Subject: Rubber-tracked undercarriage for our 3 to 4 t machines

Hello,

We build small drilling rigs and mini cranes, and want one rubber-tracked undercarriage under all of them: a complete driven pair for 3 to 4 t. We need 200 sets a year and hope to pay no more than €7,000 a set. Your works would build it. As a welding and machine shop it has one jig bay for frames, and can pay for dies only on pieces needed by the thousand.

Our machines weigh up to 4,000 kg without the undercarriage. They work in mud, sand and standing water, climb 30 degrees forwards and backwards, and turn against kerbs. On soft ground they may press with 60 kPa at most. We need at least 1.5 km/h at work and 3.5 km/h between jobs. The machine must stay parked on that slope with its engine off. One fitter must be able to tighten a worn track on site with hand tools.

For our trailers, keep it within 2,250 mm long, 1,800 mm wide and 850 kg, with tracks no higher than 550 mm. Leave 150 mm of ground clearance under the middle 700 mm.

Our base frame has two lengthwise rails, 1,100 mm long and 80 mm wide, 600 mm apart between centres. We weld them onto level seats 290 mm above the ground. Above that level, keep 340 mm free on each side of the centreline, along the whole machine.

Our pump and travel valves give each track 35 L/min at 220 bar, with relief at 245 bar, plus a case drain and a pilot signal for the higher speed. Our hoses come straight down in the middle, towards the rear: G1/2 for the working lines, G1/4 for drain and pilot.

Regards

# The design

## What slope, kerb and stall ask for

I allow 700 kg for the undercarriage, so 4.7 t, or 46.1 kN, stands on the ground. The pieces come to about 763 kg, which adds 1.3% to the loads from weight.

- **Climbing 30 degrees:** 46.1 × 0.5, plus rolling resistance of 10% of the 39.9 kN square to the slope, is 27 kN, or 13.5 kN a track.
- **On a kerb:** one bottom roller may carry half the machine, 23.1 kN.
- **Turning against a kerb:** I take 14 kN sideways on an idler, about 30% of the weight.
- **In reverse:** both runs of track pull on the idler, so it feels twice the track's pull.

## Track, wheels and gauge

| Choice | Taken | Alternative | Why it loses |
|---|---|---|---|
| Track width | 300 mm | 250 mm | 60.4 kPa at this length. Stretched to 2,250 mm it gives 52 kPa, but needs 240 mm more frame and 480 mm more track a side |
| Sprocket, 65 mm pitch | 19 teeth | 17 teeth | lug tips pass 2 mm from the drive's flange, where 19 teeth leave 23 mm |
| | | 22 teeth, 542 mm high | 16% more torque for the same pull |
| Gauge | 1,300 mm | 1,200 mm | the drive's valve block comes to 338 mm from the centreline, inside the free zone |
| | | 1,500 mm | crossbeam lever grows from 350 to 450 mm |
| Side frame | welded plate | pressed shells | press dies for a few hundred a year |
| Adjuster | grease cylinder | screw | its thread sits in mud and can seize |

Sixty-six links put the wheel centres 1,527.5 mm apart. Pressure is 46.1 kN / (2 × 1.5275 × 0.3 m²) = 50 kPa.

## Torque at the sprocket

The cord line's radius is 19 × 65 / 2π = 196.6 mm, so the slope needs 2.65 kN m a side. A bought two-speed motor of 31 / 15 cm³ with a 43.6:1 planetary gearbox gives 4.2 kN m at 220 bar and 4.7 kN m at relief, taking 89% efficiency. The pull at stall is 4.7 / 0.1966 = 23.9 kN a track.

At 35 L/min the sprocket turns at 25.9 rpm, or 1.9 km/h; the small displacement gives 4.0 km/h. That range has half the torque and climbs about 20 degrees.

Most catalogue drives pass through their sprocket, which leaves their cover open to kerbs. I end the drive inside the sprocket's bore, behind a cross of flat bars. The price is a drive ordered to our faces. Its larger hub bearing has its load centre in the sprocket's plane, so it takes the track's pull without a lever: 53 kN at most, against a static rating of about 105 kN.

Eight M14 screws clamp the sprocket: 8 × 80 kN × 0.12 × 0.118 m = 9.1 kN m, nearly twice the peak torque. Four of them have low heads; with only half the preload there, 6.8 kN m remain.

## Holding the idler still in reverse

The recoil spring must not yield on the slope, where the idler feels 27 kN, yet must give under shock. A spring of 24 mm wire, 102 mm outside, has 807 N/mm. Fitted 36 mm short it holds 29 kN, and after 30 mm of recoil 53 kN. Stall, at 47.8 kN, uses 23 mm.

A 40 mm piston sets the tension. Full recoil gives 53.3 kN / 1,257 mm² = 424 bar, so its cup seal has a back-up ring. The idler can go 30 mm forward as the track wears and 40 mm back for fitting. Further back it would meet the deck at about 44 mm, so two stops catch the yoke at 40 mm. If the adjuster is let back by more than 10 mm, they shorten the recoil.

## Wheels that live in mud

Five rollers a side carry 4.6 kN each on level ground. They run in oil behind metal face seals. Rollers and idler share one 30 mm bush, seal and thrust ring, which serves the price. In a straight pull, the worst bush pressure is at the idler: 26.7 kN / (30 × 30 mm) = 30 MPa. A kerb's sideways push tilts the wheel on its bushes and adds to this: 14 kN × 160 mm / 62 mm = 36 kN, or 40 MPa, on each. Whether the bronze bears both together must be worked out before release.

Each roller's flanges cover 18 of the lugs' 24 mm. A small carrier roller, on ball bearings behind a lip seal, holds up the upper run.

## A frame with an overhung drive

Two 9.53 mm side plates stand 164 mm apart. Crossbeams of 100 × 100 × 6 tube put the seats at 290 mm. If one beam takes all 39.2 kN, each rail brings 19.6 kN on a 350 mm lever: 6.86 kN m / 62,300 mm³ = 110 MPa. The edge of the vent hole in the underside sees about three times that, so the hole must move to mid-height.

The drive's seat lies 140 mm inboard of the track's centre plane. I therefore box its bracket from a motor plate, a cheek and a rolled guard, and back it with gusset and knee. I estimate 215 MPa in the guard at full recoil.

At the front, the slot for the idler weakens the deck. A 40 mm nose plate and long guides stiffen it. With a 15.88 mm plate I estimate 345 MPa in the slot's corner under 14 kN sideways, and a nose torn at a kerb can throw the track, which on a slope leaves the machine with one braked side. I therefore allow that corner at most 230 MPa, two thirds of the yield of S355 over 16 mm. The 40 mm plate raises the section modulus of the frame's prong beside the slot from 16,200 to 25,300 mm³, which brings the corner to 345 × 16,200 / 25,300 = 221 MPa.

## How the pieces are made

| Pieces | Material | Process | What it asks |
|---|---|---|---|
| Side, deck, end and motor plates, bulkhead, diaphragm, gussets, cross bars | S355 | laser cutting | flat outlines; the drive's seat is milled after welding |
| Nose plate | S355 | flame cutting | slot ground smooth; preheated for welding |
| Motor guard | S355 | laser cutting, rolling | one thickness, one radius |
| Crossbeams, guide bars, stops, carrier posts | S355 | sawing, drilling | stock sections |
| Roller halves, 4,000 a year | C45 | drop forging, turning | two equal halves, preheated and welded at the waist |
| Idler, sprocket | 42CrMo4 | sand casting, turning, milling, hardening | draft, fillets, stock on seats |
| Yoke | ductile iron | sand casting, milling | parted at mid-height |
| Wheel shafts, thrust rings | 42CrMo4 | turning, hardening, grinding | plain diameters |
| Tie rod | 42CrMo4 | turning | thread reliefs |
| Piston, grease cylinder, spring seat, collars, carrier roller | C45 | turning | the piston is chromed |
| Slide blocks | C45 | milling, turning | seal housing and bore in one holding |

Only the roller halves earn a die. Tracks, drives, springs, bushes, bearings, seals, grease valves and hoses are bought.

## Hoses to the middle

Four hoses run forward from each drive, turn once, and follow the rear crossbeam to elbows in a shelf. The elbows' threads point up and end at 284 mm, below the rails. The working lines turn on 151 and 121 mm in plan, against their 90 mm limit; the small ones turn on 93 and 65 mm, against 50 mm.

## Assembly and service

1. Weld each side frame.
2. Weld the crossbeams all round in the jig; then add knees, gussets and hose shelf, mill the drives' seats, and paint.
3. Build wheels and tensioners on the bench, the spring in a guarded press.
4. Slide in idler and tensioner, and screw in the grease valve through its window; bolt in rollers, drives, sprockets and crosses.
5. With the idler fully back, lever the track on and pump in grease.
6. Connect the hoses, fill the gear cases and run both ways.

A 94 × 76 mm window in the outer plate gives a grease gun and a 19 mm socket access to the valve.

## Check against the brief

| Target | Verdict |
|---|---|
| 4,000 kg payload | to be tested: the crossbeams see 110 MPa once their vent holes are moved, but frame welds, roller bolts, nose and drive bracket are still to be proved |
| Mud, sand and water | to be tested |
| 30 degrees both ways | torque met in the low range, 2.65 of 4.2 kN m; that the idler holds in reverse isn't shown: 27 against 29 kN if both tracks pull alike, but at final mass 14% rolling resistance uses that up, so the spring's preload must be reworked; grip on mud to be tested |
| Turning against kerbs | to be tested: I estimate 221 MPa at the nose slot, against the 230 allowed there; 14.6 kN would reach it, so the side thrust must be measured first, and the idler's bushes worked out |
| 60 kPa | met with the machine's weight centred, about 51 kPa at final mass; 45 mm off centre lengthwise brings one end to 60, so the buyer must still tell us the centres of gravity |
| 1.5 and 3.5 km/h | met, 1.9 and 4.0 km/h before leakage; 5% leakage leaves 3.8 |
| Parked on 30 degrees | to be tested: the drive's spring-applied brake must hold 52 N m at the motor shaft |
| One fitter tightens the track | to be tested |
| 2,250 × 1,800 × 550 mm | met: 2,008 mm long, 2,038 with a worn track; 1,600 wide; 480 high |
| 850 kg | met: the pieces add up to about 763 kg, before hoses and oil |
| 150 mm clearance, middle 700 mm | met, 190 mm; beside the tracks the motor guards hang to 94 mm |
| Rails, free zone, hose ends | met: seats at 290 mm, valve blocks 388 mm from the centreline |
| 220 bar, 35 L/min | met: the drive is listed for both, the working hoses for 275 bar; its order must still name the relief's 245 bar |
| One jig bay, few dies | dies met: one, for forging; jig bay not shown: it has about a working day a set, and the welding hours are yet to be worked out |
| €7,000 | not costed; plate frames, shared wheel parts and stock sections serve it, the special drive works against it |

design.py (build123d, millimetres) builds the pieces and their assembly, and ends with product, the parts list, where each made piece names the folder of its shop programs. Its other words: bodies: what moves as one, the first standing still; joins: how the copies of a body hold; joints: a tree, each at 0 in the pose drawn; stops: copies that meet at the end of a range; couples: gears, screws, belts and cables; rolls: how it runs on the floor; springs: their two ends; cables: drawn only; order: each copy with the way it comes from, and how far; show: about six seconds of the product at work; along: threaded on before the wire is fixed; carries: the load of its use; yearly: how many are made in a year; spec: the ratings, loads, sizes and flows of such a product; drives: what moves each axis; tools: tool points with their payload. Part 1 of 2:

FILE: design.py
"""Rubber crawler undercarriage for 3 to 4 t: two side units on two crossbeams.

X runs from idler to sprocket. Sizes across a side unit count inboard from its track's centre plane;
wheels and drive parts are built about Z with that plane at z = 0.
"""
from math import acos, cos, degrees, pi, radians, sin, tan

from build123d import *


# ---- Layout
HEIGHT, GAUGE = 480, 1300
SIDES = (-1, 1)  # left, right
PITCH, LINKS, TEETH = 65, 66, 19
CORD_R = TEETH * PITCH / (2 * pi)
CENTRES = (LINKS - TEETH) * PITCH / 2
AXLE_Z, IDLER_X, SPROCKET_X = HEIGHT / 2, -CENTRES / 2, CENTRES / 2

# ---- Track; radii as it lies round the wheels
TRACK_W = 300
TREAD_R, BELT_R, EDGE_R, INSIDE_R, LUG_R = HEIGHT / 2, 216, 196, 180, 156
INSIDE_FLAT = 60  # half width of the level inner face
FIRST_CORE = 7  # behind the idler's top
GUIDE_GAP, POCKET_R = 34, 203
TIP_POCKET, TIP_CLEARANCE = 36, 6  # between the drive bars, for the sprocket's teeth
BAR_R, BAR_PITCH_R = 13.5, 194  # the drive bars that the sprocket pulls on
LUG_Y, LUG_TOP, LUG_DRAFT = 32.5, (47, 25), 5
BLOCK_TOP = [(-32, 10), (37, 10), (44, 55), (38, 95), (43, 143), (1, 143), (-6, 95), (-25, 55)]  # along, across
BLOCK_FLANK, BLOCK_END = 13, 8  # how far a tread block's foot spreads
FLEX_GROOVE = 5
CORD_BAND, CORD_Y, CORD_T = 54, 75, 2.4
CORE_LENGTH, CORE_WING_T, CORE_HORN = 210, 6, (42, 29)

# ---- Side frame
LIGHT_T, PLATE, STOUT_T, END_T, HEAVY_T, NOSE_T = 6.35, 9.53, 12.7, 15.88, 19.05, 40
INNER = 82  # half the room between the side plates
OUTER = INNER + PLATE
NOSE_X, TOP_X, CHIN_X, REAR_X = -857, -820, -745, 511
SILL_Z, CHIN_Z, BROW_Z, DECK_Z = 120, 184, 262, 294
TOP_W, SLOT_W, SLOT_END_X, SLOT_R, SEAM_X, SHOULDER_R = 169, 92, -548, 45, -460, 6
WINDOW, WINDOW_X = (94, 76), -221
END_SPAN, END_Z = (-96, 192), (140, 326)
GUSSET, GUSSET_SLOPE = (114, 104), 12
MOTOR_PLATE_Y, MOTOR_PLATE_R, GUARD_SLOPE = 140, 136, 17
MOTOR_REACH = SPROCKET_X - REAR_X - END_T
GUARD_Y, GUARD_W = 100, 86
GUARD_LEG = (MOTOR_REACH - (MOTOR_PLATE_R + PLATE) * sin(radians(GUARD_SLOPE))) / cos(radians(GUARD_SLOPE))
MOTOR_TAB, TAB_PLAY, MOTOR_SEAT_R, MOTOR_FACING = (14, 60), 0.6, 113, 1.5
MOTOR_PLATE_BACK = MOTOR_PLATE_Y - MOTOR_FACING + HEAVY_T
# Boxed by the cheek and backed by gusset and knee, the guard's legs carry 110 MPa at stall and 215 at full recoil
CHEEK_Y, CHEEK_R, CHEEK_END, KNEE, KNEE_Z = GUARD_Y + 6, 116, 30, 96, 161
BULKHEAD_X, BULKHEAD_H, WELD_SNIPE, SPRING_WAY = -150, 120, 8, 112
POST, POST_Y = (100, 90, 25), 54
BEAM, BEAM_WALL, BEAM_R, VENT_D = 100, 6, 12, 6
BEAM_LENGTH, BEAM_XS = GAUGE - 2 * OUTER, (-400, REAR_X - BEAM / 2)
# The guides run back to the diaphragm as the flanges of the nose.
# A side thrust of 14 kN on the idler gives 106 MPa beside the slot, and 221 in its corner
GUIDE_L, GUIDE_SQUARE, TOP_GUIDE_W, TOP_GUIDE_FLARE = BEAM_XS[0] - HEAVY_T / 2 - TOP_X, 18, 26, (150, 180)
GUIDE_RISE = DECK_Z - END_T - AXLE_Z  # half the room between the guides

# ---- Bottom rollers and idler, which share bushes and face seals
ROLLER_XS = (-527, *(-277 + 235 * k for k in range(4)))
ROLLER_R, FLANGE_R, WAIST_R, ROLLER_HALF = 55, 73, 31, 60  # the flanges cover three quarters of the lugs' height
WAIST_HALF, TREAD_SPAN, FLANGE_TIP, DISH_R = 22, (32, 47.5), 51, (52, 44)
WELD_ROOT_R, WELD_BEVEL = 23, 5.5
ROLLER_Z = AXLE_Z - LUG_R + ROLLER_R
ROLLER_HOLE = 17.5
HUB_HALF, BUSH_SEAT = 52, 42
BUSH_BORE, BUSH_D, BUSH_L, BUSH_FLANGE = 30, 38, 30, (46, 4)  # ISO 4379 type F
# A bush is sold with an E6 bore, which its press fit closes by 0.04: 0.09 is left on the d7 journal
BUSH_OVERSIZE, JOURNAL_D = 0.05, 29.92
SEAL_D, SEAL_H, SEAL_RAMP, SEAL_SLOPE, SEAL_FLOAT = 66, 11, 8.5, 15, 1.5
LOAD_CORD, RAMP_GAP, LOAD_RING_Z = 6, 4.8, 5.2  # the cord is squeezed by a fifth between its ramps
COLLAR_FACE, COLLAR_SEAT, COLLAR_D = 54, BUSH_SEAT + 2 * SEAL_H, 76
END_FLOAT, RUNNING, PRESS, NIP = 0.45, 0.06, 0.05, 0.3  # nip: rubber, on the diameter
THRUST_BORE, THRUST_D, THRUST_FACE = BUSH_BORE + 0.3, 45, BUSH_SEAT + BUSH_FLANGE[1] + END_FLOAT / 2
SHAFT_END_D, SHAFT_TAP, SHAFT_DRILL = 28, 27, 34
ROLLER_PLUG_Z, IDLER_PLUG_Z, PLUG_TAP, OIL_END, OIL_HOLE = 45, 60, 12, -4, 5
IDLER_RIM_R, IDLER_RIM_HALF, IDLER_HALF, IDLER_FELLOE_R = 172, 14, 42, 144
IDLER_HUB_R, IDLER_WEB = 42, 14
IDLER_SLOT_R, IDLER_SLOT_W, IDLER_SLOT_ARC = 100, 52, 34
SLIDE_SPAN, SLIDE_H, SLIDE_OUT = (-42, 50), 75, INNER - 1
PIN_D, PIN_L, PIN_Z, PIN_TIP, SLIP = 6, 30, 74, 7, 0.03
O_CORD, O_GROOVE, O_RING_Z = 1.5, (25.7, 2.15), 67.5

# ---- Yoke and tensioner; the tensioner's lengths count rearward from the yoke's seat
YOKE_THROAT, YOKE_SEAT, PILOT_D, PILOT_DEPTH = 180, 212, 54, 4
YOKE_ARM, YOKE_ARM_H, YOKE_FOOT, YOKE_BOSS = (54, 80), 30, (17, 70), (84, 82)
SEAT_SCREW_R, SEAT_GRIP = 38, 19.5
YOKE_BOLT_Y, YOKE_BOLT_Z, YOKE_HOLE, YOKE_GRIP, YOKE_SPOT, YOKE_TAP = 69, 25, 11, 14, 19, 19
CAST_DRAFT, CAST_STOCK, CAST_FILLET = 2, 3, 4
ADJUST, RECOIL = (-30, 40), 30
STOP_BAR, STOP_X = (25, 20), IDLER_X + YOKE_SEAT + ADJUST[1]
STOP_L = TOP_X + GUIDE_L - STOP_X
# Spring: 807 N/mm, 29 kN fitted, 53 kN at full recoil, solid at 233. In reverse the idler takes twice the track's pull:
# it stays put up a 30 degree grade (27 kN), gives 4 mm before the tracks slip (32 kN), and 23 mm at stall (48 kN).
# Shear at full recoil is 765 MPa (1160 inside the coil), where EN 13906-1 allows a hot-coiled, pre-set spring about 810
SPRING_D, SPRING_WIRE, SPRING_COILS, SPRING_FITTED, SPRING_FREE = 102, 24, 8.5, 284, 320
SPRING_RATE = 78500 * SPRING_WIRE ** 4 / (8 * (SPRING_D - SPRING_WIRE) ** 3 * SPRING_COILS)
SEAT_D, SEAT_T, CYLINDER_FLANGE_T, BARREL_D, NUT_WELL, NUT_SEAT, ROD_D = 100, 11, 13, 52, 44, 54, 22
CYLINDER_NOSE, CYLINDER_FLOOR, ROD_THREAD, ROD_RELIEF, ROD_TAP = 133, 183, 27, 5, 32
SPRING_END = SEAT_T + SPRING_FITTED
CYLINDER_END = SPRING_END + CYLINDER_FLANGE_T
PISTON_D, CUP_D, CUP_H, BACK_UP_H, WIPER = 40, 30, 7, 2, (50, 5)  # 425 bar at full recoil
PISTON_TIP, PISTON_HEEL = CYLINDER_FLOOR + ADJUST[1], BULKHEAD_X - IDLER_X - YOKE_SEAT
CUP_HEEL, CUP_CLIP_Z, CUP_CLIP_GROOVE = PISTON_TIP + 13 + BACK_UP_H, PISTON_TIP + 3.7, (28.6, 1.6)  # DIN 471
SPIGOT_D, SPIGOT_FLAT, SPIGOT_L, SPIGOT_CONE, SPIGOT_PLAY = 25, 9, 33, (7, 18), 0.4
VALVE_AT = 362
VALVE_SEAT, VALVE_SPOT, VALVE_THREAD, VALVE_TAP, VALVE_DRILL, GREASE_WAY = 17, 20, 14, 20, 24, 14

# ---- Carrier roller
CARRIER_X, CARRIER_R, CARRIER_SPAN = 48, 38, (-55, 48)
CARRIER_Z = AXLE_Z + LUG_R - CARRIER_R
BEARING, END_BEARING = (25, 52, 15), (20, 47, 14)  # 6205 and 6204, which passes the other's seat
END_BEARING_Z, BEARING_Z, CARRIER_SEAL_Z, CARRIER_TAP = -42, 18, 47, 27
CLIP_Z, CLIP_GROOVE = BEARING_Z + BEARING[2], (55, 2.15)  # DIN 472
RING_PRESS, RING_SLIP = 0.015, 0.014  # the outer rings turn: M7 in the shell, g6 on the shaft
CARRIER_WAY, CARRIER_RELIEF, CARRIER_BODY_D, SLEEVE_D = 48, 41, 31, 35
CARRIER_SHAFT_END, POST_MIDDLE = POST_Y + POST[2] - 2, POST_Y + POST[2] / 2
KEYWAY_W, KEYWAY_FLOOR, KEYWAY_START = 6.5, 9.5, POST_MIDDLE - 2

# ---- Sprocket and its cross
TOOTH_TIP_R, TOOTH_HALF, TOOTH_FLANK, TOOTH_PLAY = POCKET_R, 14, 26, 1
SPROCKET_BORE, SPROCKET_WEB, LIP_R, LIP_HALF, SEAT_ROOT = 200, (-8, 10), (138, 150), 20, 1.5
SPROCKET_PCD, SPROCKET_HOLE = 236, 15.5
SUNK_D, SUNK_DEPTH = 23, 8.5  # for four low-head screws behind the clamp ring's open holes
RING_D = 272
CROSS_R, CROSS_W, CROSS_T, CROSS_CORNER, CROSS_LINK = 133, 40, 7.94, 8, 27
CROSS_PLAY, BOSS_D, BOSS_H, BOSS_STEM = 0.5, 52, 7, 20

# ---- Travel drive: two planetary stages in one ring gear
MODULE, RING_TEETH = 2, 89
SUNS, PLANETS, PLANET_COUNTS, STAGES = (13, 19), (38, 35), (3, 4), ((11, 25), (51, 95))  # at peak: 360 MPa at the roots, 1370 on the flanks
ORBITS = [MODULE * (sun + planet) / 2 for sun, planet in zip(SUNS, PLANETS)]
PLANET_PINS, PLANET_BORES = (20, 30), (26, 40)
CARRIER_RATIO = -RING_TEETH / SUNS[1]
MOTOR_RATIO = CARRIER_RATIO + (CARRIER_RATIO - 1) * RING_TEETH / SUNS[0]  # -43.6
PLANET_RATIOS = ((1 - CARRIER_RATIO) * RING_TEETH / PLANETS[0], RING_TEETH / PLANETS[1])
DRIVE_R, HUB_FLANGE_END, CASING_END, VALVE_BLOCK, VALVE_BLOCK_END, PORT_Z, PORT_DEPTH = 110, 32, 210, (60, 140), 262, 244, 17
MOTOR_BEARING_Z, SWASH_Z, BLOCK_Z, BRAKE_Z = 100, 115, 158, 176
# Angular ball bearings 71928 and 71828 (static ratings about 105 and 60 kN) stand back to back on either side of the output stage.
# At 25 degrees the larger one's load centre lies in the sprocket's plane, so it takes the track's pull, 53 kN at most, with no lever.
SPROCKET_BEARING, SPROCKET_BEARING_Z, HUB_BEARING, HUB_BEARING_Z = (140, 190, 24), 26, (140, 175, 18), 98
HUB_SEAL_R, HUB_SEAL_Z = (94, 104), 107
DRIVE_SPIGOT, DRIVE_PCD, DRIVE_BOLTS, DRIVE_HOLE, DRIVE_TAP = 165, 192, 9, 13.5, 20
MOTOR_PISTONS, MOTOR_PISTON_D, MOTOR_PCD, SWASH = 9, 15, 64, 17  # 31 cm3 a turn

# ---- Hoses
G12, G14 = (20.955, 1.814, 27, 21), (13.157, 1.337, 19, 14)  # ISO 228 thread, pitch, hexagon, hose
# The stiff working lines take the two widest turns, next to the crossbeam
LINES = [(G14, -54, (112, 185)), (G12, -19, (56, 85)), (G12, 19, (26, 35)), (G14, 54, (84, 135))]  # height on the drive, place on the bracket
BRACKET, BRACKET_Z = [(0, 10), (50, 10), (135, 165), (135, 210), (0, 210)], 250  # behind the crossbeam, out from the middle
UNION_THREAD, FERRULE, ELBOW_DROP, ELBOW_ARM = 34, 46, 24, 56


def section(*corners):
    """Half a section, to revolve about Z. A corner is (r, z), (r, z, "c", chamfer) or (r, z, "r", radius)."""
    with BuildSketch(Plane.XZ, mode=Mode.PRIVATE) as half:
        with BuildLine():
            Polyline(*[corner[:2] for corner in corners], close=True)
        make_face()
        for r, z, kind, size in (corner for corner in corners if len(corner) == 4):
            vertex = half.vertices().sort_by_distance((r, z, 0))[0]
            chamfer(vertex, size) if kind == "c" else fillet(vertex, size)
    return half.sketch


def mirrored(corners):
    """The same corners beyond z = 0, in the order that carries the outline on."""
    return [(r, -z, *edge) for r, z, *edge in reversed(corners)]


def ring(bore, outside, z0, z1):
    return section((bore / 2, z0), (outside / 2, z0), (outside / 2, z1), (bore / 2, z1))


def drilled(d, mouth, bottom):
    """Section of a hole on the axis, ending in the point of a 140 degree drill."""
    point = d / 2 * tan(radians(20)) * (1 if bottom > mouth else -1)
    return section((0, mouth), (d / 2, mouth), (d / 2, bottom), (0, bottom + point))


def polar(r, angle):
    return r * cos(radians(angle)), r * sin(radians(angle))


# ======== Track: bought whole from a rubber works, vulcanised round its steel carcass

def on_track(way):
    """The place on the cord line so far behind the idler's top: x along the track, z outward."""
    half, run = divmod(way % (LINKS * PITCH), LINKS * PITCH / 2)
    wrap = degrees(max(run - CENTRES, 0) / CORD_R)
    return Rot(0, 180 * half, 0) * Pos(IDLER_X + min(run, CENTRES), 0, 0) * Rot(0, wrap, 0) * Pos(0, 0, CORD_R)


CORES, GAPS = ([on_track(FIRST_CORE + (k - shift) * PITCH) for k in range(LINKS)] for shift in (0, 0.5))


def loop(outside, inside):
    """The track's side outline between two radii."""
    with BuildSketch(Plane.XZ, mode=Mode.PRIVATE) as band:
        SlotCenterToCenter(CENTRES, 2 * outside)
        SlotCenterToCenter(CENTRES, 2 * inside, mode=Mode.SUBTRACT)
    return band.sketch


def tread_block():
    ends = {BLOCK_TOP[0][1]: -BLOCK_END, BLOCK_TOP[4][1]: BLOCK_END}
    with BuildPart() as block:
        for r in (BELT_R - 6, TREAD_R):
            spread = (TREAD_R - r) / (TREAD_R - BELT_R)
            with BuildSketch(Plane.XY.offset(r - CORD_R)):
                Polygon(*[(x + spread * BLOCK_FLANK * (1 if 0 < k < 5 else -1), y + spread * ends.get(y, 0))
                          for k, (x, y) in enumerate(BLOCK_TOP)], align=None)
        loft(ruled=True)
    return block.part


def guide_lug():
    top = Plane.XY.offset(LUG_R - CORD_R)
    with BuildPart() as lug:
        with BuildSketch(top):
            RectangleRounded(*LUG_TOP, 4)
        extrude(amount=INSIDE_R + 0.5 - LUG_R)
        draft(lug.faces().filter_by(Axis.Z, reverse=True), top, -LUG_DRAFT)
    return lug.part


def flex_grooves():
    """The inner face is notched between the cores, where it bends."""
    with BuildPart() as grooves:
        with BuildSketch(Plane((0, -INSIDE_FLAT - 2, INSIDE_R - CORD_R), (1, 0, 0), (0, -1, 0))):
            Polygon((-FLEX_GROOVE, -2.5), (FLEX_GROOVE, -2.5), (0, 2.5), align=None)
        extrude(amount=TRACK_W / 2 - INSIDE_FLAT - 8, dir=Vector(0, INSIDE_FLAT - TRACK_W / 2, EDGE_R - INSIDE_R).normalized())
        mirror(about=Plane.XZ)
    return grooves.part


def track_core():
    """A forged drive bar with two wings, and two horns that fill the guide lugs"""
    with BuildPart() as core:
        with BuildSketch():
            Polygon((-17, LUG_Y), (17, LUG_Y), (11, CORE_LENGTH / 2), (-11, CORE_LENGTH / 2), align=None)
        extrude(amount=-CORE_WING_T)
        with BuildSketch(Plane((0, LUG_Y, 0))):
            Rectangle(*CORE_HORN)
        extrude(amount=LUG_R - CORD_R)
        draft(core.faces().filter_by(Axis.Z, reverse=True), Plane.XY, -LUG_DRAFT)
        mirror(about=Plane.XZ)
        with Locations((0, 0, BAR_PITCH_R - CORD_R)):
            Cylinder(BAR_R, GUIDE_GAP + 14, rotation=(90, 0, 90))
    return core.part


def cord_bands():
    """Two endless bands of steel cord over the cores' wings"""
    band = extrude(loop(CORD_R + CORD_T / 2, CORD_R - CORD_T / 2), CORD_BAND / 2, both=True)
    return [Pos(0, y, 0) * band for y in (-CORD_Y, CORD_Y)]


def make_track_carcass():
    core, cords = track_core(), cord_bands()
    with BuildPart() as carcass:
        add(cords)
        add([place * core for place in CORES], clean=False)
    return carcass.part


def tread():
    """The blocks alternate from side to side, and bend round the wheels."""
    block = tread_block()
    blocks, envelope = (block.mirror(Plane.XZ), block), extrude(loop(TREAD_R, LUG_R), TRACK_W / 2, both=True)
    return [(place * blocks[k % 2]) & envelope for k, place in enumerate(GAPS)]


def track_belt():
    grooves, pocket = flex_grooves(), Pos(0, 0, POCKET_R - CORD_R) * Box(TIP_POCKET, GUIDE_GAP - 2, 2 * TIP_CLEARANCE)
    with BuildSketch(Plane.YZ.offset(IDLER_X)) as across:
        with BuildLine():
            Polyline((0, BELT_R), (TRACK_W / 2, BELT_R), (TRACK_W / 2, EDGE_R), (INSIDE_FLAT, INSIDE_R),
                     (GUIDE_GAP / 2, INSIDE_R), (GUIDE_GAP / 2, POCKET_R), (0, POCKET_R))
            mirror(about=Plane.YZ)
        make_face()
        fillet(across.vertices().filter_by_position(Axis.Y, EDGE_R - 1, EDGE_R + 1), 4)
    with BuildPart() as belt:
        for turn, x in ((0, IDLER_X), (180, SPROCKET_X)):
            extrude(Rot(0, turn, 0) * across.sketch, CENTRES, dir=(-x / SPROCKET_X, 0, 0))
            revolve(Rot(0, turn, 0) * across.sketch, Axis((x, 0, 0), (0, -1, 0)), 180)
        add([place * cut for place in GAPS for cut in (grooves, pocket)], clean=False, mode=Mode.SUBTRACT)
    return belt.part


def make_track():
    belt, blocks, lug, core, cords = track_belt(), tread(), guide_lug(), track_core(), cord_bands()
    with BuildPart() as track:
        add(belt, clean=False)
        add(blocks + [place * Pos(0, y, 0) * lug for place in CORES for y in (-LUG_Y, LUG_Y)], clean=False)
        add(cords + [place * core for place in CORES], clean=False, mode=Mode.SUBTRACT)
    return track.part


# ======== Frame: flat plates lie on z = 0, with the product's heights as y

def side_plate(window, face):
    """face: 0 or -1, the lower or upper face of the flat, which looks away from the beam."""
    with BuildPart() as plate:
        with BuildSketch():
            Polygon((NOSE_X, CHIN_Z), (CHIN_X, SILL_Z), (REAR_X, SILL_Z), (REAR_X, DECK_Z), (TOP_X, DECK_Z), (NOSE_X, BROW_Z), align=None)
            fillet(vertices().sort_by_distance((CHIN_X, SILL_Z))[0], 60)
            fillet(vertices().group_by(Axis.X)[0], 10)
            with Locations(*[(x, ROLLER_Z) for x in ROLLER_XS]):
                Circle(ROLLER_HOLE / 2, mode=Mode.SUBTRACT)
            if window:  # a 19 mm socket reaches the grease valve
                with Locations((WINDOW_X, AXLE_Z)):
                    RectangleRounded(*WINDOW, 10, mode=Mode.SUBTRACT)
        extrude(amount=PLATE)
        fillet(plate.edges().group_by(Axis.Y)[-1].sort_by(Axis.Z)[face], SHOULDER_R)
    return plate.part


def make_left_outer_plate():
    return side_plate(window=True, face=-1)


def make_left_inner_plate():
    return side_plate(window=False, face=0)


def make_right_outer_plate():
    return side_plate(window=True, face=0)


def make_right_inner_plate():
    return side_plate(window=False, face=-1)


def make_top_plate():
    with BuildPart() as plate:
        with BuildSketch():
            with Locations((SEAM_X, 0)):
                Rectangle(REAR_X - SEAM_X, TOP_W, align=(Align.MIN, Align.CENTER))
        extrude(amount=PLATE)
    return plate.part


def make_nose_plate():
    """The thicker deck round the idler, which holds the fork against side thrust."""
    with BuildPart() as plate:
        with BuildSketch():
            with Locations((TOP_X, 0)):
                Rectangle(SEAM_X - TOP_X, TOP_W, align=(Align.MIN, Align.CENTER))
                RectangleRounded(2 * (SLOT_END_X - TOP_X), SLOT_W, SLOT_R, mode=Mode.SUBTRACT)  # for the idler
            fillet(vertices().group_by(Axis.X)[0], 3)
        extrude(amount=NOSE_T)
    return plate.part


def make_end_plate():
    """Closes the beam, and reaches inboard to carry the motor plate."""
    with BuildPart() as plate:
        with BuildSketch():
            with Locations((END_SPAN[0], END_Z[0])):
                RectangleRounded(END_SPAN[1] - END_SPAN[0], END_Z[1] - END_Z[0], 4, align=Align.MIN)
            with Locations((MOTOR_PLATE_BACK - HEAVY_T / 2, AXLE_Z)):  # locates the motor plate's tab
                Rectangle(HEAVY_T + TAB_PLAY, MOTOR_TAB[1] + TAB_PLAY, mode=Mode.SUBTRACT)
        extrude(amount=END_T)
    return plate.part


def make_gusset():
    length, width = GUSSET
    with BuildPart() as gusset:
        with BuildSketch():
            with BuildLine():
                Polyline((-length, 5), (-length, 0), (0, 0), (0, width), (-8, width))
                SagittaArc((-length, 5), (-8, width), -14)
            make_face()
        extrude(amount=PLATE / 2, both=True)
    return gusset.part


def make_knee():
    """Under the rear crossbeam: backs the motor guard's lower leg as the gusset backs the upper"""
    with BuildPart() as knee:
        with BuildSketch():
            Polygon((0, 0), (0, KNEE), (-12, KNEE), (-KNEE, 12), (-KNEE, 0), align=None)
            chamfer(vertices().sort_by_distance((0, 0))[0], WELD_SNIPE)
        extrude(amount=PLATE)
    return knee.part


def inside_guard():
    """The room between the motor guard and the end plate, about the drive's axis."""
    x, y = polar(MOTOR_PLATE_R, 90 + GUARD_SLOPE)
    root = y - (MOTOR_REACH + x) * tan(radians(GUARD_SLOPE))
    with BuildSketch(mode=Mode.PRIVATE) as room:
        with BuildLine():
            Polyline((x, y), (-MOTOR_REACH, root), (-MOTOR_REACH, -root), (x, -y))
            ThreePointArc((x, -y), (MOTOR_PLATE_R, 0), (x, y))
        make_face()
    return room.sketch


def make_motor_plate():
    outline = inside_guard()
    with BuildPart() as plate:
        with BuildSketch():
            add(outline)
            with Locations((-MOTOR_REACH, 0)):
                Rectangle(*MOTOR_TAB, align=(Align.MAX, Align.CENTER))
        extrude(amount=HEAVY_T)
        with Locations((0, 0, HEAVY_T)):  # travel drive flange: spigot 165, 9 x M12 on 192
            CounterBoreHole(DRIVE_SPIGOT / 2, MOTOR_SEAT_R, MOTOR_FACING)
        chamfer(plate.faces().filter_by(Axis.Z).sort_by(Axis.Z)[1].inner_wires().edges(), 1)
        with PolarLocations(DRIVE_PCD / 2, DRIVE_BOLTS):
            Hole(DRIVE_HOLE / 2)
    return plate.part


def make_motor_cheek():
    """Closes the guard on the sprocket's side, so that the drive's bracket is a box"""
    outline = inside_guard()
    with BuildPart() as cheek:
        with BuildSketch():
            add(outline)
            Circle(CHEEK_R, mode=Mode.SUBTRACT)
            split(bisect_by=Plane.YZ.offset(CHEEK_END), keep=Keep.BOTTOM)
        extrude(amount=STOUT_T)
    return cheek.part


def make_motor_guard():
    """A strip rolled round the motor plate."""
    x, y = polar(MOTOR_PLATE_R + PLATE / 2, 90 + GUARD_SLOPE)
    back, down = polar(GUARD_LEG, GUARD_SLOPE)
    with BuildPart() as guard:
        with BuildLine() as middle:
            Line((x - back, y - down), (x, y))
            ThreePointArc((x, y), (MOTOR_PLATE_R + PLATE / 2, 0), (x, -y))
            Line((x, -y), (x - back, down - y))
        with BuildSketch(Plane((x - back, y - down, 0), (0, 0, 1), (back, down, 0))):
            Rectangle(GUARD_W, PLATE)
        sweep(path=middle.wire())
    return guard.part


def make_bulkhead():
    """Takes the tensioner's thrust; the flat of its seat keeps the valve at the window"""
    with BuildPart() as plate:
        with BuildSketch():
            with Locations((0, DECK_Z - AXLE_Z)):
                Rectangle(2 * INNER, BULKHEAD_H, align=(Align.CENTER, Align.MAX))
            chamfer(vertices().group_by(Axis.Y)[-1], WELD_SNIPE)
        extrude(amount=HEAVY_T)
        with BuildSketch():
            Circle(SPIGOT_D / 2 + SPIGOT_PLAY)
            split(bisect_by=Plane.YZ.offset(SPIGOT_FLAT + SPIGOT_PLAY), keep=Keep.BOTTOM)
        extrude(amount=HEAVY_T, mode=Mode.SUBTRACT)
    return plate.part


def make_diaphragm():
    """Leads the front crossbeam's moment into both side plates and the top plate"""
    with BuildPart() as plate:
        with BuildSketch():
            with Locations((0, SILL_Z - AXLE_Z)):
                Rectangle(2 * INNER, DECK_Z - SILL_Z, align=(Align.CENTER, Align.MIN))
            chamfer(vertices().group_by(Axis.Y)[-1], WELD_SNIPE)
            Circle(SPRING_WAY / 2, mode=Mode.SUBTRACT)
            Rectangle(SPRING_WAY, SPRING_WAY, align=(Align.CENTER, Align.MIN), mode=Mode.SUBTRACT)
        extrude(amount=HEAVY_T)
    return plate.part


def make_guide_bar():
    with BuildPart() as bar:
        Box(GUIDE_L, GUIDE_SQUARE, GUIDE_SQUARE)
    return bar.part


def make_top_guide():
    """Backs the deck beside the slot; it is narrower where the idler's hub passes"""
    wide = INNER - SLOT_W / 2
    with BuildPart() as guide:
        with BuildSketch():
            Polygon((0, 0), (GUIDE_L, 0), (GUIDE_L, wide), (TOP_GUIDE_FLARE[1], wide), (TOP_GUIDE_FLARE[0], TOP_GUIDE_W), (0, TOP_GUIDE_W), align=None)
        extrude(amount=END_T)
    return guide.part


def make_idler_stop():
    """Butts on the diaphragm. With the grease let out, the yoke lands on it before the idler meets the deck or the first roller"""
    with BuildPart() as stop:
        Box(STOP_L, *STOP_BAR)
    return stop.part


def make_carrier_post():
    with BuildPart() as post:
        with Locations((0, DECK_Z + PLATE - CARRIER_Z, 0)):
            Box(*POST, align=(Align.CENTER, Align.MIN, Align.CENTER))
        Cylinder(BEARING[0] / 2, POST[2], mode=Mode.SUBTRACT)
        chamfer(post.edges().filter_by(GeomType.CIRCLE).sort_by(Axis.Z)[0], 0.8)
        with BuildSketch(Plane.YZ):  # for the pin that stops the shaft turning
            Circle(PIN_D / 2)
        extrude(amount=POST[0] / 2, mode=Mode.SUBTRACT)
    return post.part


def make_crossbeam():
    with BuildPart() as beam:
        with BuildSketch(Plane.XZ):
            RectangleRounded(BEAM, BEAM, BEAM_R)
            offset(amount=-BEAM_WALL, mode=Mode.SUBTRACT)
        extrude(amount=BEAM_LENGTH / 2, both=True)
        with Locations((0, 0, -BEAM / 2)):
            Cylinder(VENT_D / 2, 3 * BEAM_WALL, mode=Mode.SUBTRACT)  # vents the tube in welding
    return beam.part


def make_hose_bracket():
    """A shelf over the hoses, behind the rear crossbeam. Its unions point up, and end below the host's frame"""
    with BuildPart() as bracket:
        with BuildSketch():
            Polygon(*BRACKET, align=None)
            fillet(vertices().sort_by(Axis.X)[2:], 15)
            for size, _, place in LINES:
                with Locations(place):
                    Circle(round(size[0] + 1) / 2, mode=Mode.SUBTRACT)
        extrude(amount=LIGHT_T)
    return bracket.part


# ======== Bottom rollers and idler

def seal_ramp(height):
    """The radius of a face seal's housing so far above its floor."""
    return SEAL_D / 2 - (SEAL_RAMP - height) * tan(radians(SEAL_SLOPE))


def seal_housing(mouth, floor):
    """A short land that grips the load ring while it is fitted, then the ramp that springs it."""
    return [(SEAL_D / 2, mouth, "c", 0.5), (SEAL_D / 2, floor + (SEAL_RAMP if mouth > floor else -SEAL_RAMP)), (seal_ramp(0), floor, "c", 0.8)]


HUB_BORE = [*seal_housing(HUB_HALF, BUSH_SEAT), (BUSH_D / 2, BUSH_SEAT, "c", 1)]
CAP_BORE = [*seal_housing(COLLAR_FACE, COLLAR_SEAT), (SHAFT_END_D / 2, COLLAR_SEAT, "c", 0.5)]
ROLLER_RIM = [(WAIST_R, WAIST_HALF, "r", 10), (ROLLER_R, TREAD_SPAN[0], "r", 2), (ROLLER_R, TREAD_SPAN[1], "r", 2.5), (FLANGE_R, FLANGE_TIP, "r", 2),
              (FLANGE_R, ROLLER_HALF, "r", 2), (DISH_R[0], ROLLER_HALF), (DISH_R[1], HUB_HALF, "r", 4)]
HALF_SHELL = [(BUSH_D / 2, 0), (WELD_ROOT_R, 0), (WAIST_R, WELD_BEVEL), *ROLLER_RIM, *HUB_BORE]
COLLAR = [*CAP_BORE, (SHAFT_END_D / 2, INNER, "c", 0.5), (23, INNER, "c", 1), (23, COLLAR_SEAT + 10, "r", 4), (COLLAR_D / 2, COLLAR_SEAT + 4), (COLLAR_D / 2, COLLAR_FACE, "c", 1)]
SLIDE_BORE = [*CAP_BORE, (SHAFT_END_D / 2, SLIDE_OUT), (SLIDE_H, SLIDE_OUT), (SLIDE_H, COLLAR_FACE)]
THRUST_RING = [(r, z, "c", 0.5) for r, z in ((THRUST_BORE / 2, THRUST_FACE), (THRUST_D / 2, THRUST_FACE), (THRUST_D / 2, COLLAR_SEAT), (THRUST_BORE / 2, COLLAR_SEAT))]
IDLER_TREAD = [(IDLER_RIM_R, IDLER_RIM_HALF, "r", 3), (LUG_R, IDLER_RIM_HALF + 3, "r", 3.5), (LUG_R, IDLER_HALF, "r", 2)]
IDLER_DISH = [(IDLER_FELLOE_R, IDLER_HALF), (IDLER_FELLOE_R - 4, IDLER_WEB / 2, "r", 10), (IDLER_HUB_R + 3, IDLER_WEB / 2, "r", 10), (IDLER_HUB_R, HUB_HALF)]
IDLER = [*IDLER_TREAD, *IDLER_DISH, *HUB_BORE, *mirrored(IDLER_TREAD + IDLER_DISH + HUB_BORE)]


def wheel_shaft(end, fit):
    """The journal, with a seat at each end that is so much over its bore."""
    journal, seat = JOURNAL_D / 2, (SHAFT_END_D + fit) / 2
    half = [(journal, COLLAR_SEAT), (seat, COLLAR_SEAT), (seat, end, "c", 1), (0, end)]
    return [*half, *mirrored(half)]


ROLLER_SHAFT, IDLER_SHAFT = wheel_shaft(INNER, PRESS), wheel_shaft(SLIDE_OUT - 0.5, -SLIP)
O_GROOVE_SPAN = (O_RING_Z - O_GROOVE[1] / 2, O_RING_Z + O_GROOVE[1] / 2)


def make_roller_half():
    """Two of these are clamped root to root on a mandrel, and MAG welded in the vee at the waist."""
    with BuildPart() as shell:
        revolve(section(*HALF_SHELL))
    return shell.part


def make_roller_collar():
    with BuildPart() as collar:
        revolve(section(*COLLAR))
    return collar.part


def make_thrust_ring():
    """Leads side thrust from the bush's flange into the collar or slide block"""
    with BuildPart() as thrust:
        revolve(section(*THRUST_RING))
    return thrust.part


def make_roller_shaft():
    with BuildPart() as shaft:
        revolve(section(*ROLLER_SHAFT))
        for way in (-1, 1):  # M16
            revolve(ring(0, 16, way * INNER, way * (INNER - SHAFT_TAP)), mode=Mode.SUBTRACT)
            revolve(drilled(14, way * INNER, way * (INNER - SHAFT_DRILL)), mode=Mode.SUBTRACT)
        revolve(ring(0, 10, ROLLER_PLUG_Z - PLUG_TAP, INNER), mode=Mode.SUBTRACT)  # oil way, M10 x 1 for its plug
        revolve(drilled(9, INNER, OIL_END), mode=Mode.SUBTRACT)
        Cylinder(OIL_HOLE / 2, BUSH_BORE + 2, rotation=(0, 90, 0), mode=Mode.SUBTRACT)
    return shaft.part


def slotted_wheel(profile):
    with BuildPart() as wheel:
        revolve(section(*profile))
        for quarter in range(4):
            middle = Edge.make_circle(IDLER_SLOT_R, start_angle=90 * quarter - IDLER_SLOT_ARC / 2, end_angle=90 * quarter + IDLER_SLOT_ARC / 2)
            with BuildSketch():
                SlotArc(middle, IDLER_SLOT_W)
            extrude(amount=IDLER_WEB, both=True, taper=-3, mode=Mode.SUBTRACT)
    return wheel.part


def make_idler():
    return slotted_wheel(IDLER)


def make_idler_shaft():
    with BuildPart() as shaft:
        revolve(section(*IDLER_SHAFT))
        revolve(drilled(12, INNER, IDLER_PLUG_Z + 2), mode=Mode.SUBTRACT)  # oil way, M10 x 1 for its plug
        revolve(ring(0, 10, IDLER_PLUG_Z - PLUG_TAP, INNER), mode=Mode.SUBTRACT)
        revolve(drilled(9, INNER, OIL_END), mode=Mode.SUBTRACT)
        Cylinder(OIL_HOLE / 2, BUSH_BORE + 2, rotation=(90, 0, 0), mode=Mode.SUBTRACT)
        with Locations((0, 0, -PIN_Z), (0, 0, PIN_Z)):
            Cylinder(PIN_D / 2, BUSH_BORE, rotation=(90, 0, 0), mode=Mode.SUBTRACT)
        for way in (-1, 1):  # O-ring 25 x 1.5
            revolve(ring(O_GROOVE[0], BUSH_BORE, *(way * z for z in O_GROOVE_SPAN)), mode=Mode.SUBTRACT)
    return shaft.part


def make_slide_block():
    """Slips on the shaft and turns until the pin holes meet; two short pins leave the way to the oil plug open"""
    front, back = SLIDE_SPAN
    with BuildPart() as block:
        with BuildSketch(Plane.XY.offset(COLLAR_FACE)):
            with Locations((front, 0)):
                Rectangle(back - front, SLIDE_H, align=(Align.MIN, Align.CENTER))
            chamfer(vertices(), 2)
        extrude(amount=SLIDE_OUT - COLLAR_FACE)
        revolve(section(*SLIDE_BORE), mode=Mode.INTERSECT)
        with Locations((0, 0, PIN_Z)):
            Cylinder(PIN_D / 2, SLIDE_H, rotation=(90, 0, 0), mode=Mode.SUBTRACT)
        for y in (-YOKE_BOLT_Z, YOKE_BOLT_Z):  # M10
            mouth = Plane((back, y, YOKE_BOLT_Y), z_dir=(-1, 0, 0))
            revolve(mouth * (ring(0, 10, 0, YOKE_TAP) + drilled(8.5, 0, YOKE_TAP + 4)), Axis(mouth.origin, mouth.z_dir), mode=Mode.SUBTRACT)
    return block.part


def make_bush():
    """As sold, before it is pressed in."""
    (flange, rim), bore = BUSH_FLANGE, (BUSH_BORE + BUSH_OVERSIZE) / 2
    with BuildPart() as bush:
        revolve(section((bore, rim, "c", 0.6), (flange / 2, rim), (flange / 2, 0), ((BUSH_D + PRESS) / 2, 0),
                        ((BUSH_D + PRESS) / 2, rim - BUSH_L, "c", 0.5), (bore, rim - BUSH_L, "c", 0.6)))
    return bush.part


def make_face_seal_ring():
    """Half of a floating face seal: a lapped iron ring that hangs on its load ring, clear of the housing's floor."""
    neck, gap = SEAL_H - 2, RAMP_GAP / cos(radians(SEAL_SLOPE))
    with BuildPart() as seal:
        revolve(section((24, SEAL_FLOAT), *[(seal_ramp(z) - gap, z) for z in (SEAL_FLOAT, neck)], (31, neck), (31, SEAL_H), (28, SEAL_H), (24, SEAL_H - 1)))
    return seal.part


def make_seal_load_ring():
    with BuildPart() as load:
        with Locations((0, 0, LOAD_RING_Z)):
            Torus(seal_ramp(LOAD_RING_Z) - RAMP_GAP / 2 / cos(radians(SEAL_SLOPE)), LOAD_CORD / 2)
    return load.part


def make_shaft_o_ring():
    with BuildPart() as o_ring:
        Torus((25 + O_CORD) / 2, O_CORD / 2)
    return o_ring.part


# ======== Yoke and tensioner

SEAT_SCREWS = [polar(SEAT_SCREW_R, angle) for angle in (45, 225)]


def yoke_heights():
    """The upper half's levels: tall at the feet and the boss, low along the arms."""
    arm, back, side, lean = YOKE_ARM_H / 2, YOKE_SEAT + 10, YOKE_ARM[1] + 10, 1.5
    (heel, foot), (w, h) = (SLIDE_SPAN[1] + YOKE_FOOT[0], YOKE_FOOT[1] / 2), (size / 2 for size in YOKE_BOSS)
    with BuildPart() as heights:
        with BuildSketch(Plane.XZ):
            with BuildLine():
                FilletPolyline((0, foot), (heel, foot), (heel + lean, arm), (back, arm), radius=CAST_FILLET)
                Polyline((back, arm), (back, 0), (0, 0), (0, foot))
            make_face()
        extrude(amount=side, both=True)
        with BuildSketch(Plane.YZ.offset(back)):
            with BuildLine():
                FilletPolyline((-side, arm), (-w - lean, arm), (-w, h), (w, h), (w + lean, arm), (side, arm), radius=CAST_FILLET)
                Polyline((side, arm), (side, 0), (-side, 0), (-side, arm))
            make_face()
        extrude(amount=back / 2, dir=(-1, 0, 0))
    return heights.part


def yoke_casting():
    """The fork about the idler's centre, parted at z = 0; stock lies on the feet and the seat."""
    (inside, outside), foot, seat, heights = YOKE_ARM, SLIDE_SPAN[1] - CAST_STOCK - 1, YOKE_SEAT + CAST_STOCK + 1, yoke_heights()
    with BuildPart() as yoke:
        with BuildSketch():
            RectangleRounded(2 * seat, 2 * outside, 30)
            RectangleRounded(2 * YOKE_THROAT, 2 * inside, 32, mode=Mode.SUBTRACT)
            split(bisect_by=Plane.YZ.offset(foot))
        extrude(amount=YOKE_BOSS[1] / 2 + 1, taper=CAST_DRAFT)
        add(heights, mode=Mode.INTERSECT)
        mirror(about=Plane.XY)
    return yoke.part


def make_yoke():
    casting = yoke_casting()
    with BuildPart() as yoke:
        add(casting)
        split(bisect_by=Plane.YZ.offset(SLIDE_SPAN[1]))
        split(bisect_by=Plane.YZ.offset(YOKE_SEAT), keep=Keep.BOTTOM)
        with BuildSketch(Plane.YZ):
            with Locations(*SEAT_SCREWS):
                Circle(YOKE_HOLE / 2)
            with GridLocations(2 * YOKE_BOLT_Y, 2 * YOKE_BOLT_Z, 2, 2):
                Circle(YOKE_HOLE / 2)
        extrude(amount=YOKE_SEAT, mode=Mode.SUBTRACT)
        with BuildSketch(Plane.YZ):
            with Locations(*SEAT_SCREWS):
                Circle(YOKE_SPOT / 2)
        extrude(amount=YOKE_SEAT - SEAT_GRIP, mode=Mode.SUBTRACT)
        recess = section((0, 0), (PILOT_D / 2 + 1, 0), (PILOT_D / 2, -1), (PILOT_D / 2, -PILOT_DEPTH), (0, -PILOT_DEPTH))
        revolve(Plane.YZ.offset(YOKE_SEAT) * recess, Axis.X, mode=Mode.SUBTRACT)
        with BuildSketch(Plane.XZ):  # flats under the screw heads
            with Locations(*[(SLIDE_SPAN[1] + YOKE_GRIP + 5, way * (YOKE_BOLT_Z + 5.5)) for way in (-1, 1)]):
                Rectangle(10, YOKE_SPOT + 11)
        extrude(amount=INNER, both=True, mode=Mode.SUBTRACT)
    return yoke.part


SLEEVE_END = CYLINDER_NOSE - RECOIL  # the sleeve meets the cylinder at full recoil
PILOT_R, PILOT_END = PILOT_D / 2 - 0.1, 0.5 - PILOT_DEPTH
SPRING_SEAT = [(NUT_WELL / 2, PILOT_END), (PILOT_R, PILOT_END, "c", 1), (PILOT_R, 0), (SEAT_D / 2, 0, "c", 1), (SEAT_D / 2, SEAT_T, "c", 1), (BARREL_D / 2, SEAT_T, "r", 0.8),
               (BARREL_D / 2, SLEEVE_END, "c", 2), (ROD_D / 2 + 0.25, SLEEVE_END), (ROD_D / 2 + 0.25, NUT_SEAT), (NUT_WELL / 2, NUT_SEAT)]
ROD_NECK, ROD_RUN_OUT = 8.2, NUT_SEAT + 1  # radius of the M20 thread reliefs, and the end of the nut's thread
ROD_TIP, ROD_TAIL = ROD_RUN_OUT - ROD_THREAD, CYLINDER_NOSE + ROD_THREAD
TIE_ROD = [(0, ROD_TIP), (10, ROD_TIP, "c", 1.8), (10, ROD_RUN_OUT), (ROD_NECK, ROD_RUN_OUT), (ROD_NECK, ROD_RUN_OUT + ROD_RELIEF), (ROD_D / 2, ROD_RUN_OUT + ROD_RELIEF),
           (ROD_D / 2, CYLINDER_NOSE), (ROD_NECK, CYLINDER_NOSE), (ROD_NECK, CYLINDER_NOSE + ROD_RELIEF), (10, CYLINDER_NOSE + ROD_RELIEF), (10, ROD_TAIL, "c", 1.8), (0, ROD_TAIL)]
CYLINDER = [(0, CYLINDER_NOSE), (BARREL_D / 2, CYLINDER_NOSE, "c", 2), (BARREL_D / 2, SPRING_END, "r", 0.8), (SEAT_D / 2, SPRING_END, "c", 1),
            (SEAT_D / 2, CYLINDER_END, "c", 1), (WIPER[0] / 2, CYLINDER_END, "c", 0.8), (WIPER[0] / 2, CYLINDER_END - WIPER[1]),
            (PISTON_D / 2 + 1.5, CYLINDER_END - WIPER[1]), (PISTON_D / 2, CYLINDER_END - WIPER[1] - 4), (PISTON_D / 2, CYLINDER_FLOOR), (0, CYLINDER_FLOOR)]
PISTON_R, PISTON_END = (PISTON_D - RUNNING) / 2, PISTON_HEEL + SPIGOT_L
PISTON = [(0, PISTON_TIP), (CUP_D / 2, PISTON_TIP, "c", 1.5), (CUP_D / 2, CUP_HEEL), (PISTON_R, CUP_HEEL, "c", 0.3), (PISTON_R, PISTON_HEEL, "c", 0.5), (SPIGOT_D / 2, PISTON_HEEL),
          (SPIGOT_D / 2, PISTON_END - SPIGOT_CONE[1]), (SPIGOT_CONE[0] / 2, PISTON_END), (0, PISTON_END)]  # the cone finds the bulkhead's hole from 9 mm off


def make_spring_seat():
    with BuildPart() as seat:
        revolve(section(*SPRING_SEAT))
        with Locations(*SEAT_SCREWS):
            Hole(5)  # M10
    return seat.part


def make_recoil_spring():
    with BuildPart() as spring:
        revolve(ring(SPRING_D - 2 * SPRING_WIRE, SPRING_D, 0, SPRING_FITTED))
    return spring.part


def make_tie_rod():
    with BuildPart() as rod:
        revolve(section(*TIE_ROD))
    return rod.part


def make_grease_cylinder():
    with BuildPart() as cylinder:
        revolve(section(*CYLINDER))
        revolve(ring(0, 20, CYLINDER_NOSE, CYLINDER_NOSE + ROD_TAP), mode=Mode.SUBTRACT)  # M20
        revolve(drilled(17.5, CYLINDER_NOSE, CYLINDER_NOSE + ROD_TAP + 5), mode=Mode.SUBTRACT)
    return cylinder.part


def make_piston():
    with BuildPart() as piston:
        revolve(section(*PISTON))
        revolve(ring(CUP_CLIP_GROOVE[0], PISTON_D, CUP_CLIP_Z, CUP_CLIP_Z + CUP_CLIP_GROOVE[1]), mode=Mode.SUBTRACT)
        revolve(drilled(GREASE_WAY, PISTON_TIP, VALVE_AT - 4), mode=Mode.SUBTRACT)
        with Locations((SPIGOT_FLAT, 0, PISTON_HEEL)):  # one flat, on the valve's side
            Box(SPIGOT_D, SPIGOT_D, SPIGOT_L, align=(Align.MIN, Align.CENTER, Align.MIN), mode=Mode.SUBTRACT)
        with Locations(Plane((PISTON_D / 2, 0, VALVE_AT), z_dir=(1, 0, 0))):  # spot face and M14 x 1.5 for the valve
            CounterBoreHole(7, VALVE_SPOT / 2, PISTON_D / 2 - VALVE_SEAT, VALVE_TAP)
            Hole(6.25, VALVE_DRILL)
    return piston.part


def make_cup_seal():
    """As fitted: its lips are a sixth wider when free"""
    inner, outer = CUP_D / 2, PISTON_D / 2
    with BuildPart() as seal:
        revolve(section((inner + 0.2, 0), (outer - 0.2, 0), (outer - 0.2, 3), (outer, 6), (outer - 0.6, CUP_H), (outer - 1.5, CUP_H),
                        ((inner + outer) / 2, 4, "r", 0.4), (inner + 1.5, CUP_H), (inner + 0.6, CUP_H), (inner, 6), (inner + 0.2, 3)))
    return seal.part


def make_back_up_ring():
    with BuildPart() as back_up:
        revolve(ring(CUP_D, 2 * PISTON_R, 0, BACK_UP_H))
    return back_up.part


def make_piston_circlip():
    r = CUP_CLIP_GROOVE[0] / 2
    with BuildPart() as clip:
        with BuildSketch():
            with Locations((0, 0.6)):
                Circle(r + 2.4)
            with PolarLocations(r + 2.3, 2, -103, 52):
                Circle(2.1)
                Circle(1, mode=Mode.SUBTRACT)
            Circle(r, mode=Mode.SUBTRACT)
            Rectangle(1.6, 2 * r, align=(Align.CENTER, Align.MAX), mode=Mode.SUBTRACT)
        extrude(amount=1.5)
    return clip.part


def lip_seal(shaft, outside, width):
    r, outside = (shaft - NIP) / 2, outside + NIP
    with BuildPart() as seal:
        revolve(section((r + 1.5, 0), (outside / 2, 0, "c", 0.5), (outside / 2, width, "c", 0.6), (outside / 2 - 1.8, width), (outside / 2 - 1.8, 2),
                        (r + 2.4, 2), (r + 2.4, width - 0.5), (r + 1.5, width - 0.5), (r, width - 2), (r + 1.5, 2)))
    return seal.part


def make_wiper():
    return lip_seal(2 * PISTON_R, *WIPER)


def hexagon(flats, z0, z1):
    """A hexagon with its corners turned off."""
    with BuildPart(mode=Mode.PRIVATE) as head:
        with BuildSketch(Plane.XY.offset(z0)):
            RegularPolygon(flats / 2, 6, major_radius=False)
        extrude(amount=z1 - z0)
        blank = section((0, z0), (0.51 * flats, z0), (0.6 * flats, z0 + 0.05 * flats), (0.6 * flats, z1 - 0.05 * flats), (0.51 * flats, z1), (0, z1))
        revolve(Rot(0, 0, 30) * blank, mode=Mode.INTERSECT)
    return head.part


def make_grease_valve():
    """19 mm hexagon, and a nipple to DIN 71412 A."""
    with BuildPart() as valve:
        revolve(section((0, -VALVE_THREAD), (7, -VALVE_THREAD, "c", 0.8), (7, 0), (9.5, 0), (9.5, 3), (8, 3), (8, 28), (3.2, 30), (2.4, 39), (3.25, 41), (2, 44), (0, 44)))
        add([hexagon(19, 3, 25), hexagon(11, 28, 34)])
        revolve(drilled(4, -VALVE_THREAD, 24), mode=Mode.SUBTRACT)
    return valve.part


# ======== Carrier roller

END_BEARING_BACK = END_BEARING_Z + END_BEARING[2]
SHELL_SEAT_R, SHELL_END_R = ((size[1] - RING_PRESS) / 2 for size in (BEARING, END_BEARING))

SHAFT_SEAT_R, SHAFT_TIP_R = ((size[0] - RING_SLIP) / 2 for size in (BEARING, END_BEARING))
CARRIER_SHELL = [(0, CARRIER_SPAN[0]), (CARRIER_R - 8, CARRIER_SPAN[0], "c", 1), (CARRIER_R - 8, CARRIER_SPAN[0] + 2.5), (CARRIER_R, CARRIER_SPAN[0] + 2.5, "r", 3),
                 (CARRIER_R, CARRIER_SPAN[1], "c", 1.5), (SHELL_SEAT_R, CARRIER_SPAN[1], "c", 1), (SHELL_SEAT_R, BEARING_Z), (CARRIER_WAY / 2, BEARING_Z),
                 (CARRIER_WAY / 2, END_BEARING_BACK + 2), (SHELL_END_R, END_BEARING_BACK), (SHELL_END_R, END_BEARING_Z),
                 (CARRIER_RELIEF / 2, END_BEARING_Z), (CARRIER_RELIEF / 2, END_BEARING_Z - 3), (0, END_BEARING_Z - 3)]
CARRIER_SHAFT = [(0, END_BEARING_Z), (SHAFT_TIP_R, END_BEARING_Z, "c", 1), (SHAFT_TIP_R, END_BEARING_BACK + 0.3), (SHAFT_TIP_R + 3, END_BEARING_BACK + 0.3),
                 (CARRIER_BODY_D / 2, END_BEARING_BACK + 4), (CARRIER_BODY_D / 2, BEARING_Z, "c", 0.5), (SHAFT_SEAT_R, BEARING_Z), (SHAFT_SEAT_R, CLIP_Z - 1),
                 ((BEARING[0] - RUNNING) / 2, CLIP_Z), ((BEARING[0] - RUNNING) / 2, CARRIER_SHAFT_END, "c", 1), (0, CARRIER_SHAFT_END)]
CARRIER_SLEEVE = [(BEARING[0] / 2, CLIP_Z, "c", 0.5), (SLEEVE_D / 2 - 1.5, CLIP_Z), (SLEEVE_D / 2, CLIP_Z + 4), (SLEEVE_D / 2, POST_Y, "c", 0.5), (BEARING[0] / 2, POST_Y, "c", 0.5)]


def make_carrier_shell():
    with BuildPart() as shell:
        revolve(section(*CARRIER_SHELL))
        revolve(ring(0, CLIP_GROOVE[0], CLIP_Z, CLIP_Z + CLIP_GROOVE[1]), mode=Mode.SUBTRACT)
    return shell.part


def make_carrier_shaft():
    with BuildPart() as shaft:
        revolve(section(*CARRIER_SHAFT))
        revolve(ring(0, 12, CARRIER_SHAFT_END - CARRIER_TAP, CARRIER_SHAFT_END), mode=Mode.SUBTRACT)  # M12
        revolve(drilled(10.2, CARRIER_SHAFT_END, CARRIER_SHAFT_END - CARRIER_TAP - 6), mode=Mode.SUBTRACT)
        with BuildSketch(Plane.YZ.offset(KEYWAY_FLOOR)):  # slides over the post's pin
            SlotCenterPoint((0, CARRIER_SHAFT_END), (0, KEYWAY_START), KEYWAY_W)
        extrude(amount=KEYWAY_W, mode=Mode.SUBTRACT)
    return shaft.part


def make_carrier_sleeve():
    """Spaces the inner bearing from the post; the seal runs on it"""
    with BuildPart() as sleeve:
        revolve(section(*CARRIER_SLEEVE))
    return sleeve.part


def make_carrier_seal():
    return lip_seal(SLEEVE_D, BEARING[1], 7)


def bearing_ring(bore, outside, width):
    with BuildPart() as race:
        revolve(section((bore / 2, 0, "c", 0.6), (outside / 2, 0, "c", 0.6), (outside / 2, width, "c", 0.6), (bore / 2, width, "c", 0.6)))
    return race.part


def make_bearing_inner_ring():
    return bearing_ring(BEARING[0], 33.6, BEARING[2])


def make_bearing_outer_ring():
    return bearing_ring(33.7, *BEARING[1:])


def make_end_bearing_inner_ring():
    return bearing_ring(END_BEARING[0], 28.6, END_BEARING[2])


def make_end_bearing_outer_ring():
    return bearing_ring(28.7, *END_BEARING[1:])


def make_circlip():
    r = CLIP_GROOVE[0] / 2
    with BuildPart() as clip:
        with BuildSketch():
            Circle(r)
            with Locations((0, -1)):
                Circle(r - 3.7, mode=Mode.SUBTRACT)
            with PolarLocations(r - 4.2, 2, -106, 64):
                Circle(2.6)
                Circle(1.25, mode=Mode.SUBTRACT)
            Rectangle(7, r, align=(Align.CENTER, Align.MAX), mode=Mode.SUBTRACT)
        extrude(amount=2)
    return clip.part


# ======== Sprocket

def sprocket_casting(stock=0):
    """Parted at z = 0, teeth as cast; stock lies in the bore and in the seat on each side of the web."""
    front, back, bore, seat = SPROCKET_WEB[0] - stock, SPROCKET_WEB[1] + stock, SPROCKET_BORE / 2 - stock, LIP_R[0] - stock
    rim = [(seat + 1, LIP_HALF, "r", 2), (LIP_R[1], LIP_HALF, "r", 3), (LIP_R[1] + 3, TOOTH_HALF, "r", 3),
           (INSIDE_R, TOOTH_HALF), (TOOTH_TIP_R - 0.5, TOOTH_HALF - 4, "r", 2)]
    with BuildPart() as gap:
        for z in (-LIP_HALF, 0, LIP_HALF):
            r = BAR_R + TOOTH_PLAY + abs(z) * tan(radians(CAST_DRAFT))
            x, y = polar(r, 90 + TOOTH_FLANK)
            out, aside = polar(20, TOOTH_FLANK)
            with BuildSketch(Plane.XY.offset(z)):
                with BuildLine():
                    Polyline((x, -y), (x + out, -y - aside), (x + out, y + aside), (x, y))
                    ThreePointArc((x, y), (-r, 0), (x, -y))
                make_face()
        loft(ruled=True)
    with BuildPart() as casting:
        revolve(section((bore, back), (seat, back, "r", SEAT_ROOT + stock / 2), *rim, (TOOTH_TIP_R, 0), *mirrored(rim),
                        (seat, front, "r", SEAT_ROOT + stock / 2), (bore, front), (bore - stock / 6, 0)))
        with PolarLocations(BAR_PITCH_R + TOOTH_PLAY, TEETH):
            add(gap.part, mode=Mode.SUBTRACT)
    return casting.part


def make_sprocket():
    casting = sprocket_casting()
    with BuildPart() as sprocket:
        add(casting)
        with BuildSketch(Plane.XY.offset(SPROCKET_WEB[0])):  # pockets for the ends of the cross
            for angle in (0, 90):
                RectangleRounded(2 * CROSS_R + CROSS_PLAY, CROSS_W + CROSS_PLAY, CROSS_CORNER, rotation=angle)
        extrude(amount=CROSS_T, mode=Mode.SUBTRACT)
        with BuildSketch(Plane.XY.offset(SPROCKET_WEB[0])):
            with PolarLocations(SPROCKET_PCD / 2, 4, 45):
                Circle(SUNK_D / 2)
        extrude(amount=SUNK_DEPTH, mode=Mode.SUBTRACT)
        with PolarLocations(SPROCKET_PCD / 2, 8):
            Hole(SPROCKET_HOLE / 2)
    return sprocket.part


def make_clamp_ring():
    """Lies under the bolt heads, and holds the cross in its pockets."""
    with BuildPart() as clamp:
        with BuildSketch():
            Circle(RING_D / 2)
            Circle(SPROCKET_BORE / 2, mode=Mode.SUBTRACT)
            with PolarLocations(SPROCKET_PCD / 2, 8):
                Circle(SPROCKET_HOLE / 2, mode=Mode.SUBTRACT)
        extrude(amount=PLATE)
    return clamp.part


def make_cross_bar():
    with BuildPart() as bar:
        with BuildSketch():
            RectangleRounded(2 * CROSS_R, CROSS_W, CROSS_CORNER)
            Circle(BOSS_STEM / 2 + 0.25, mode=Mode.SUBTRACT)
            with PolarLocations(SPROCKET_PCD / 2, 2):
                Circle(SPROCKET_HOLE / 2, mode=Mode.SUBTRACT)
        extrude(amount=CROSS_T)
    return bar.part


def make_cross_arm():
    with BuildPart() as arm:
        with BuildSketch():
            with Locations((CROSS_W / 2, 0)):
                Rectangle(CROSS_R - CROSS_W / 2, CROSS_W, align=(Align.MIN, Align.CENTER))
            fillet(vertices().group_by(Axis.X)[-1], CROSS_CORNER)
            with Locations((SPROCKET_PCD / 2, 0)):
                Circle(SPROCKET_HOLE / 2, mode=Mode.SUBTRACT)
        extrude(amount=CROSS_T)
    return arm.part


CROSS_BOSS = [(0, -BOSS_H), (BOSS_D / 2 - 10, -BOSS_H, "r", 8), (BOSS_D / 2, -2.5, "r", 2), (BOSS_D / 2, 0), (BOSS_STEM / 2, 0), (BOSS_STEM / 2, CROSS_T - 1, "c", 1), (0, CROSS_T - 1)]


def make_cross_boss():
    with BuildPart() as boss:
        revolve(section(*CROSS_BOSS))
    return boss.part


# ======== Travel drive, bought whole: swash-plate motor, brake, valves and two planetary stages

COVER_SCREWS = [polar(72.5, -40 + 80 * k + 180 * half) for half in (0, 1) for k in (0, 1)]


def toothed(teeth, inside=False, turn=0):
    """Outline of a 20 degree spur gear with a tooth on +x, or of the room inside a ring gear."""
    r = MODULE * teeth / 2
    base = r * cos(radians(20))
    root, tip, lash = (r - 0.9 * MODULE, r + 1.25 * MODULE, 0.1) if inside else (r - 1.25 * MODULE, r + 0.9 * MODULE, -0.1)

    def flank(radius):
        involute = [tan(a) - a for a in (radians(20), acos(min(base / radius, 1)))]
        return degrees(pi / (2 * teeth) + lash / r + involute[0] - involute[1])

    rim = []
    for k in range(teeth):
        middle = turn + 360 * k / teeth
        up, down = ([polar(radius, middle + way * flank(radius)) for radius in (root, r, tip)] for way in (-1, 1))
        rim += [Edge.make_three_point_arc(*up), Edge.make_line(up[2], down[2]), Edge.make_three_point_arc(*down[::-1]),
                Edge.make_line(down[0], polar(root, middle + 360 / teeth - flank(root)))]
    return Face(Wire(rim))
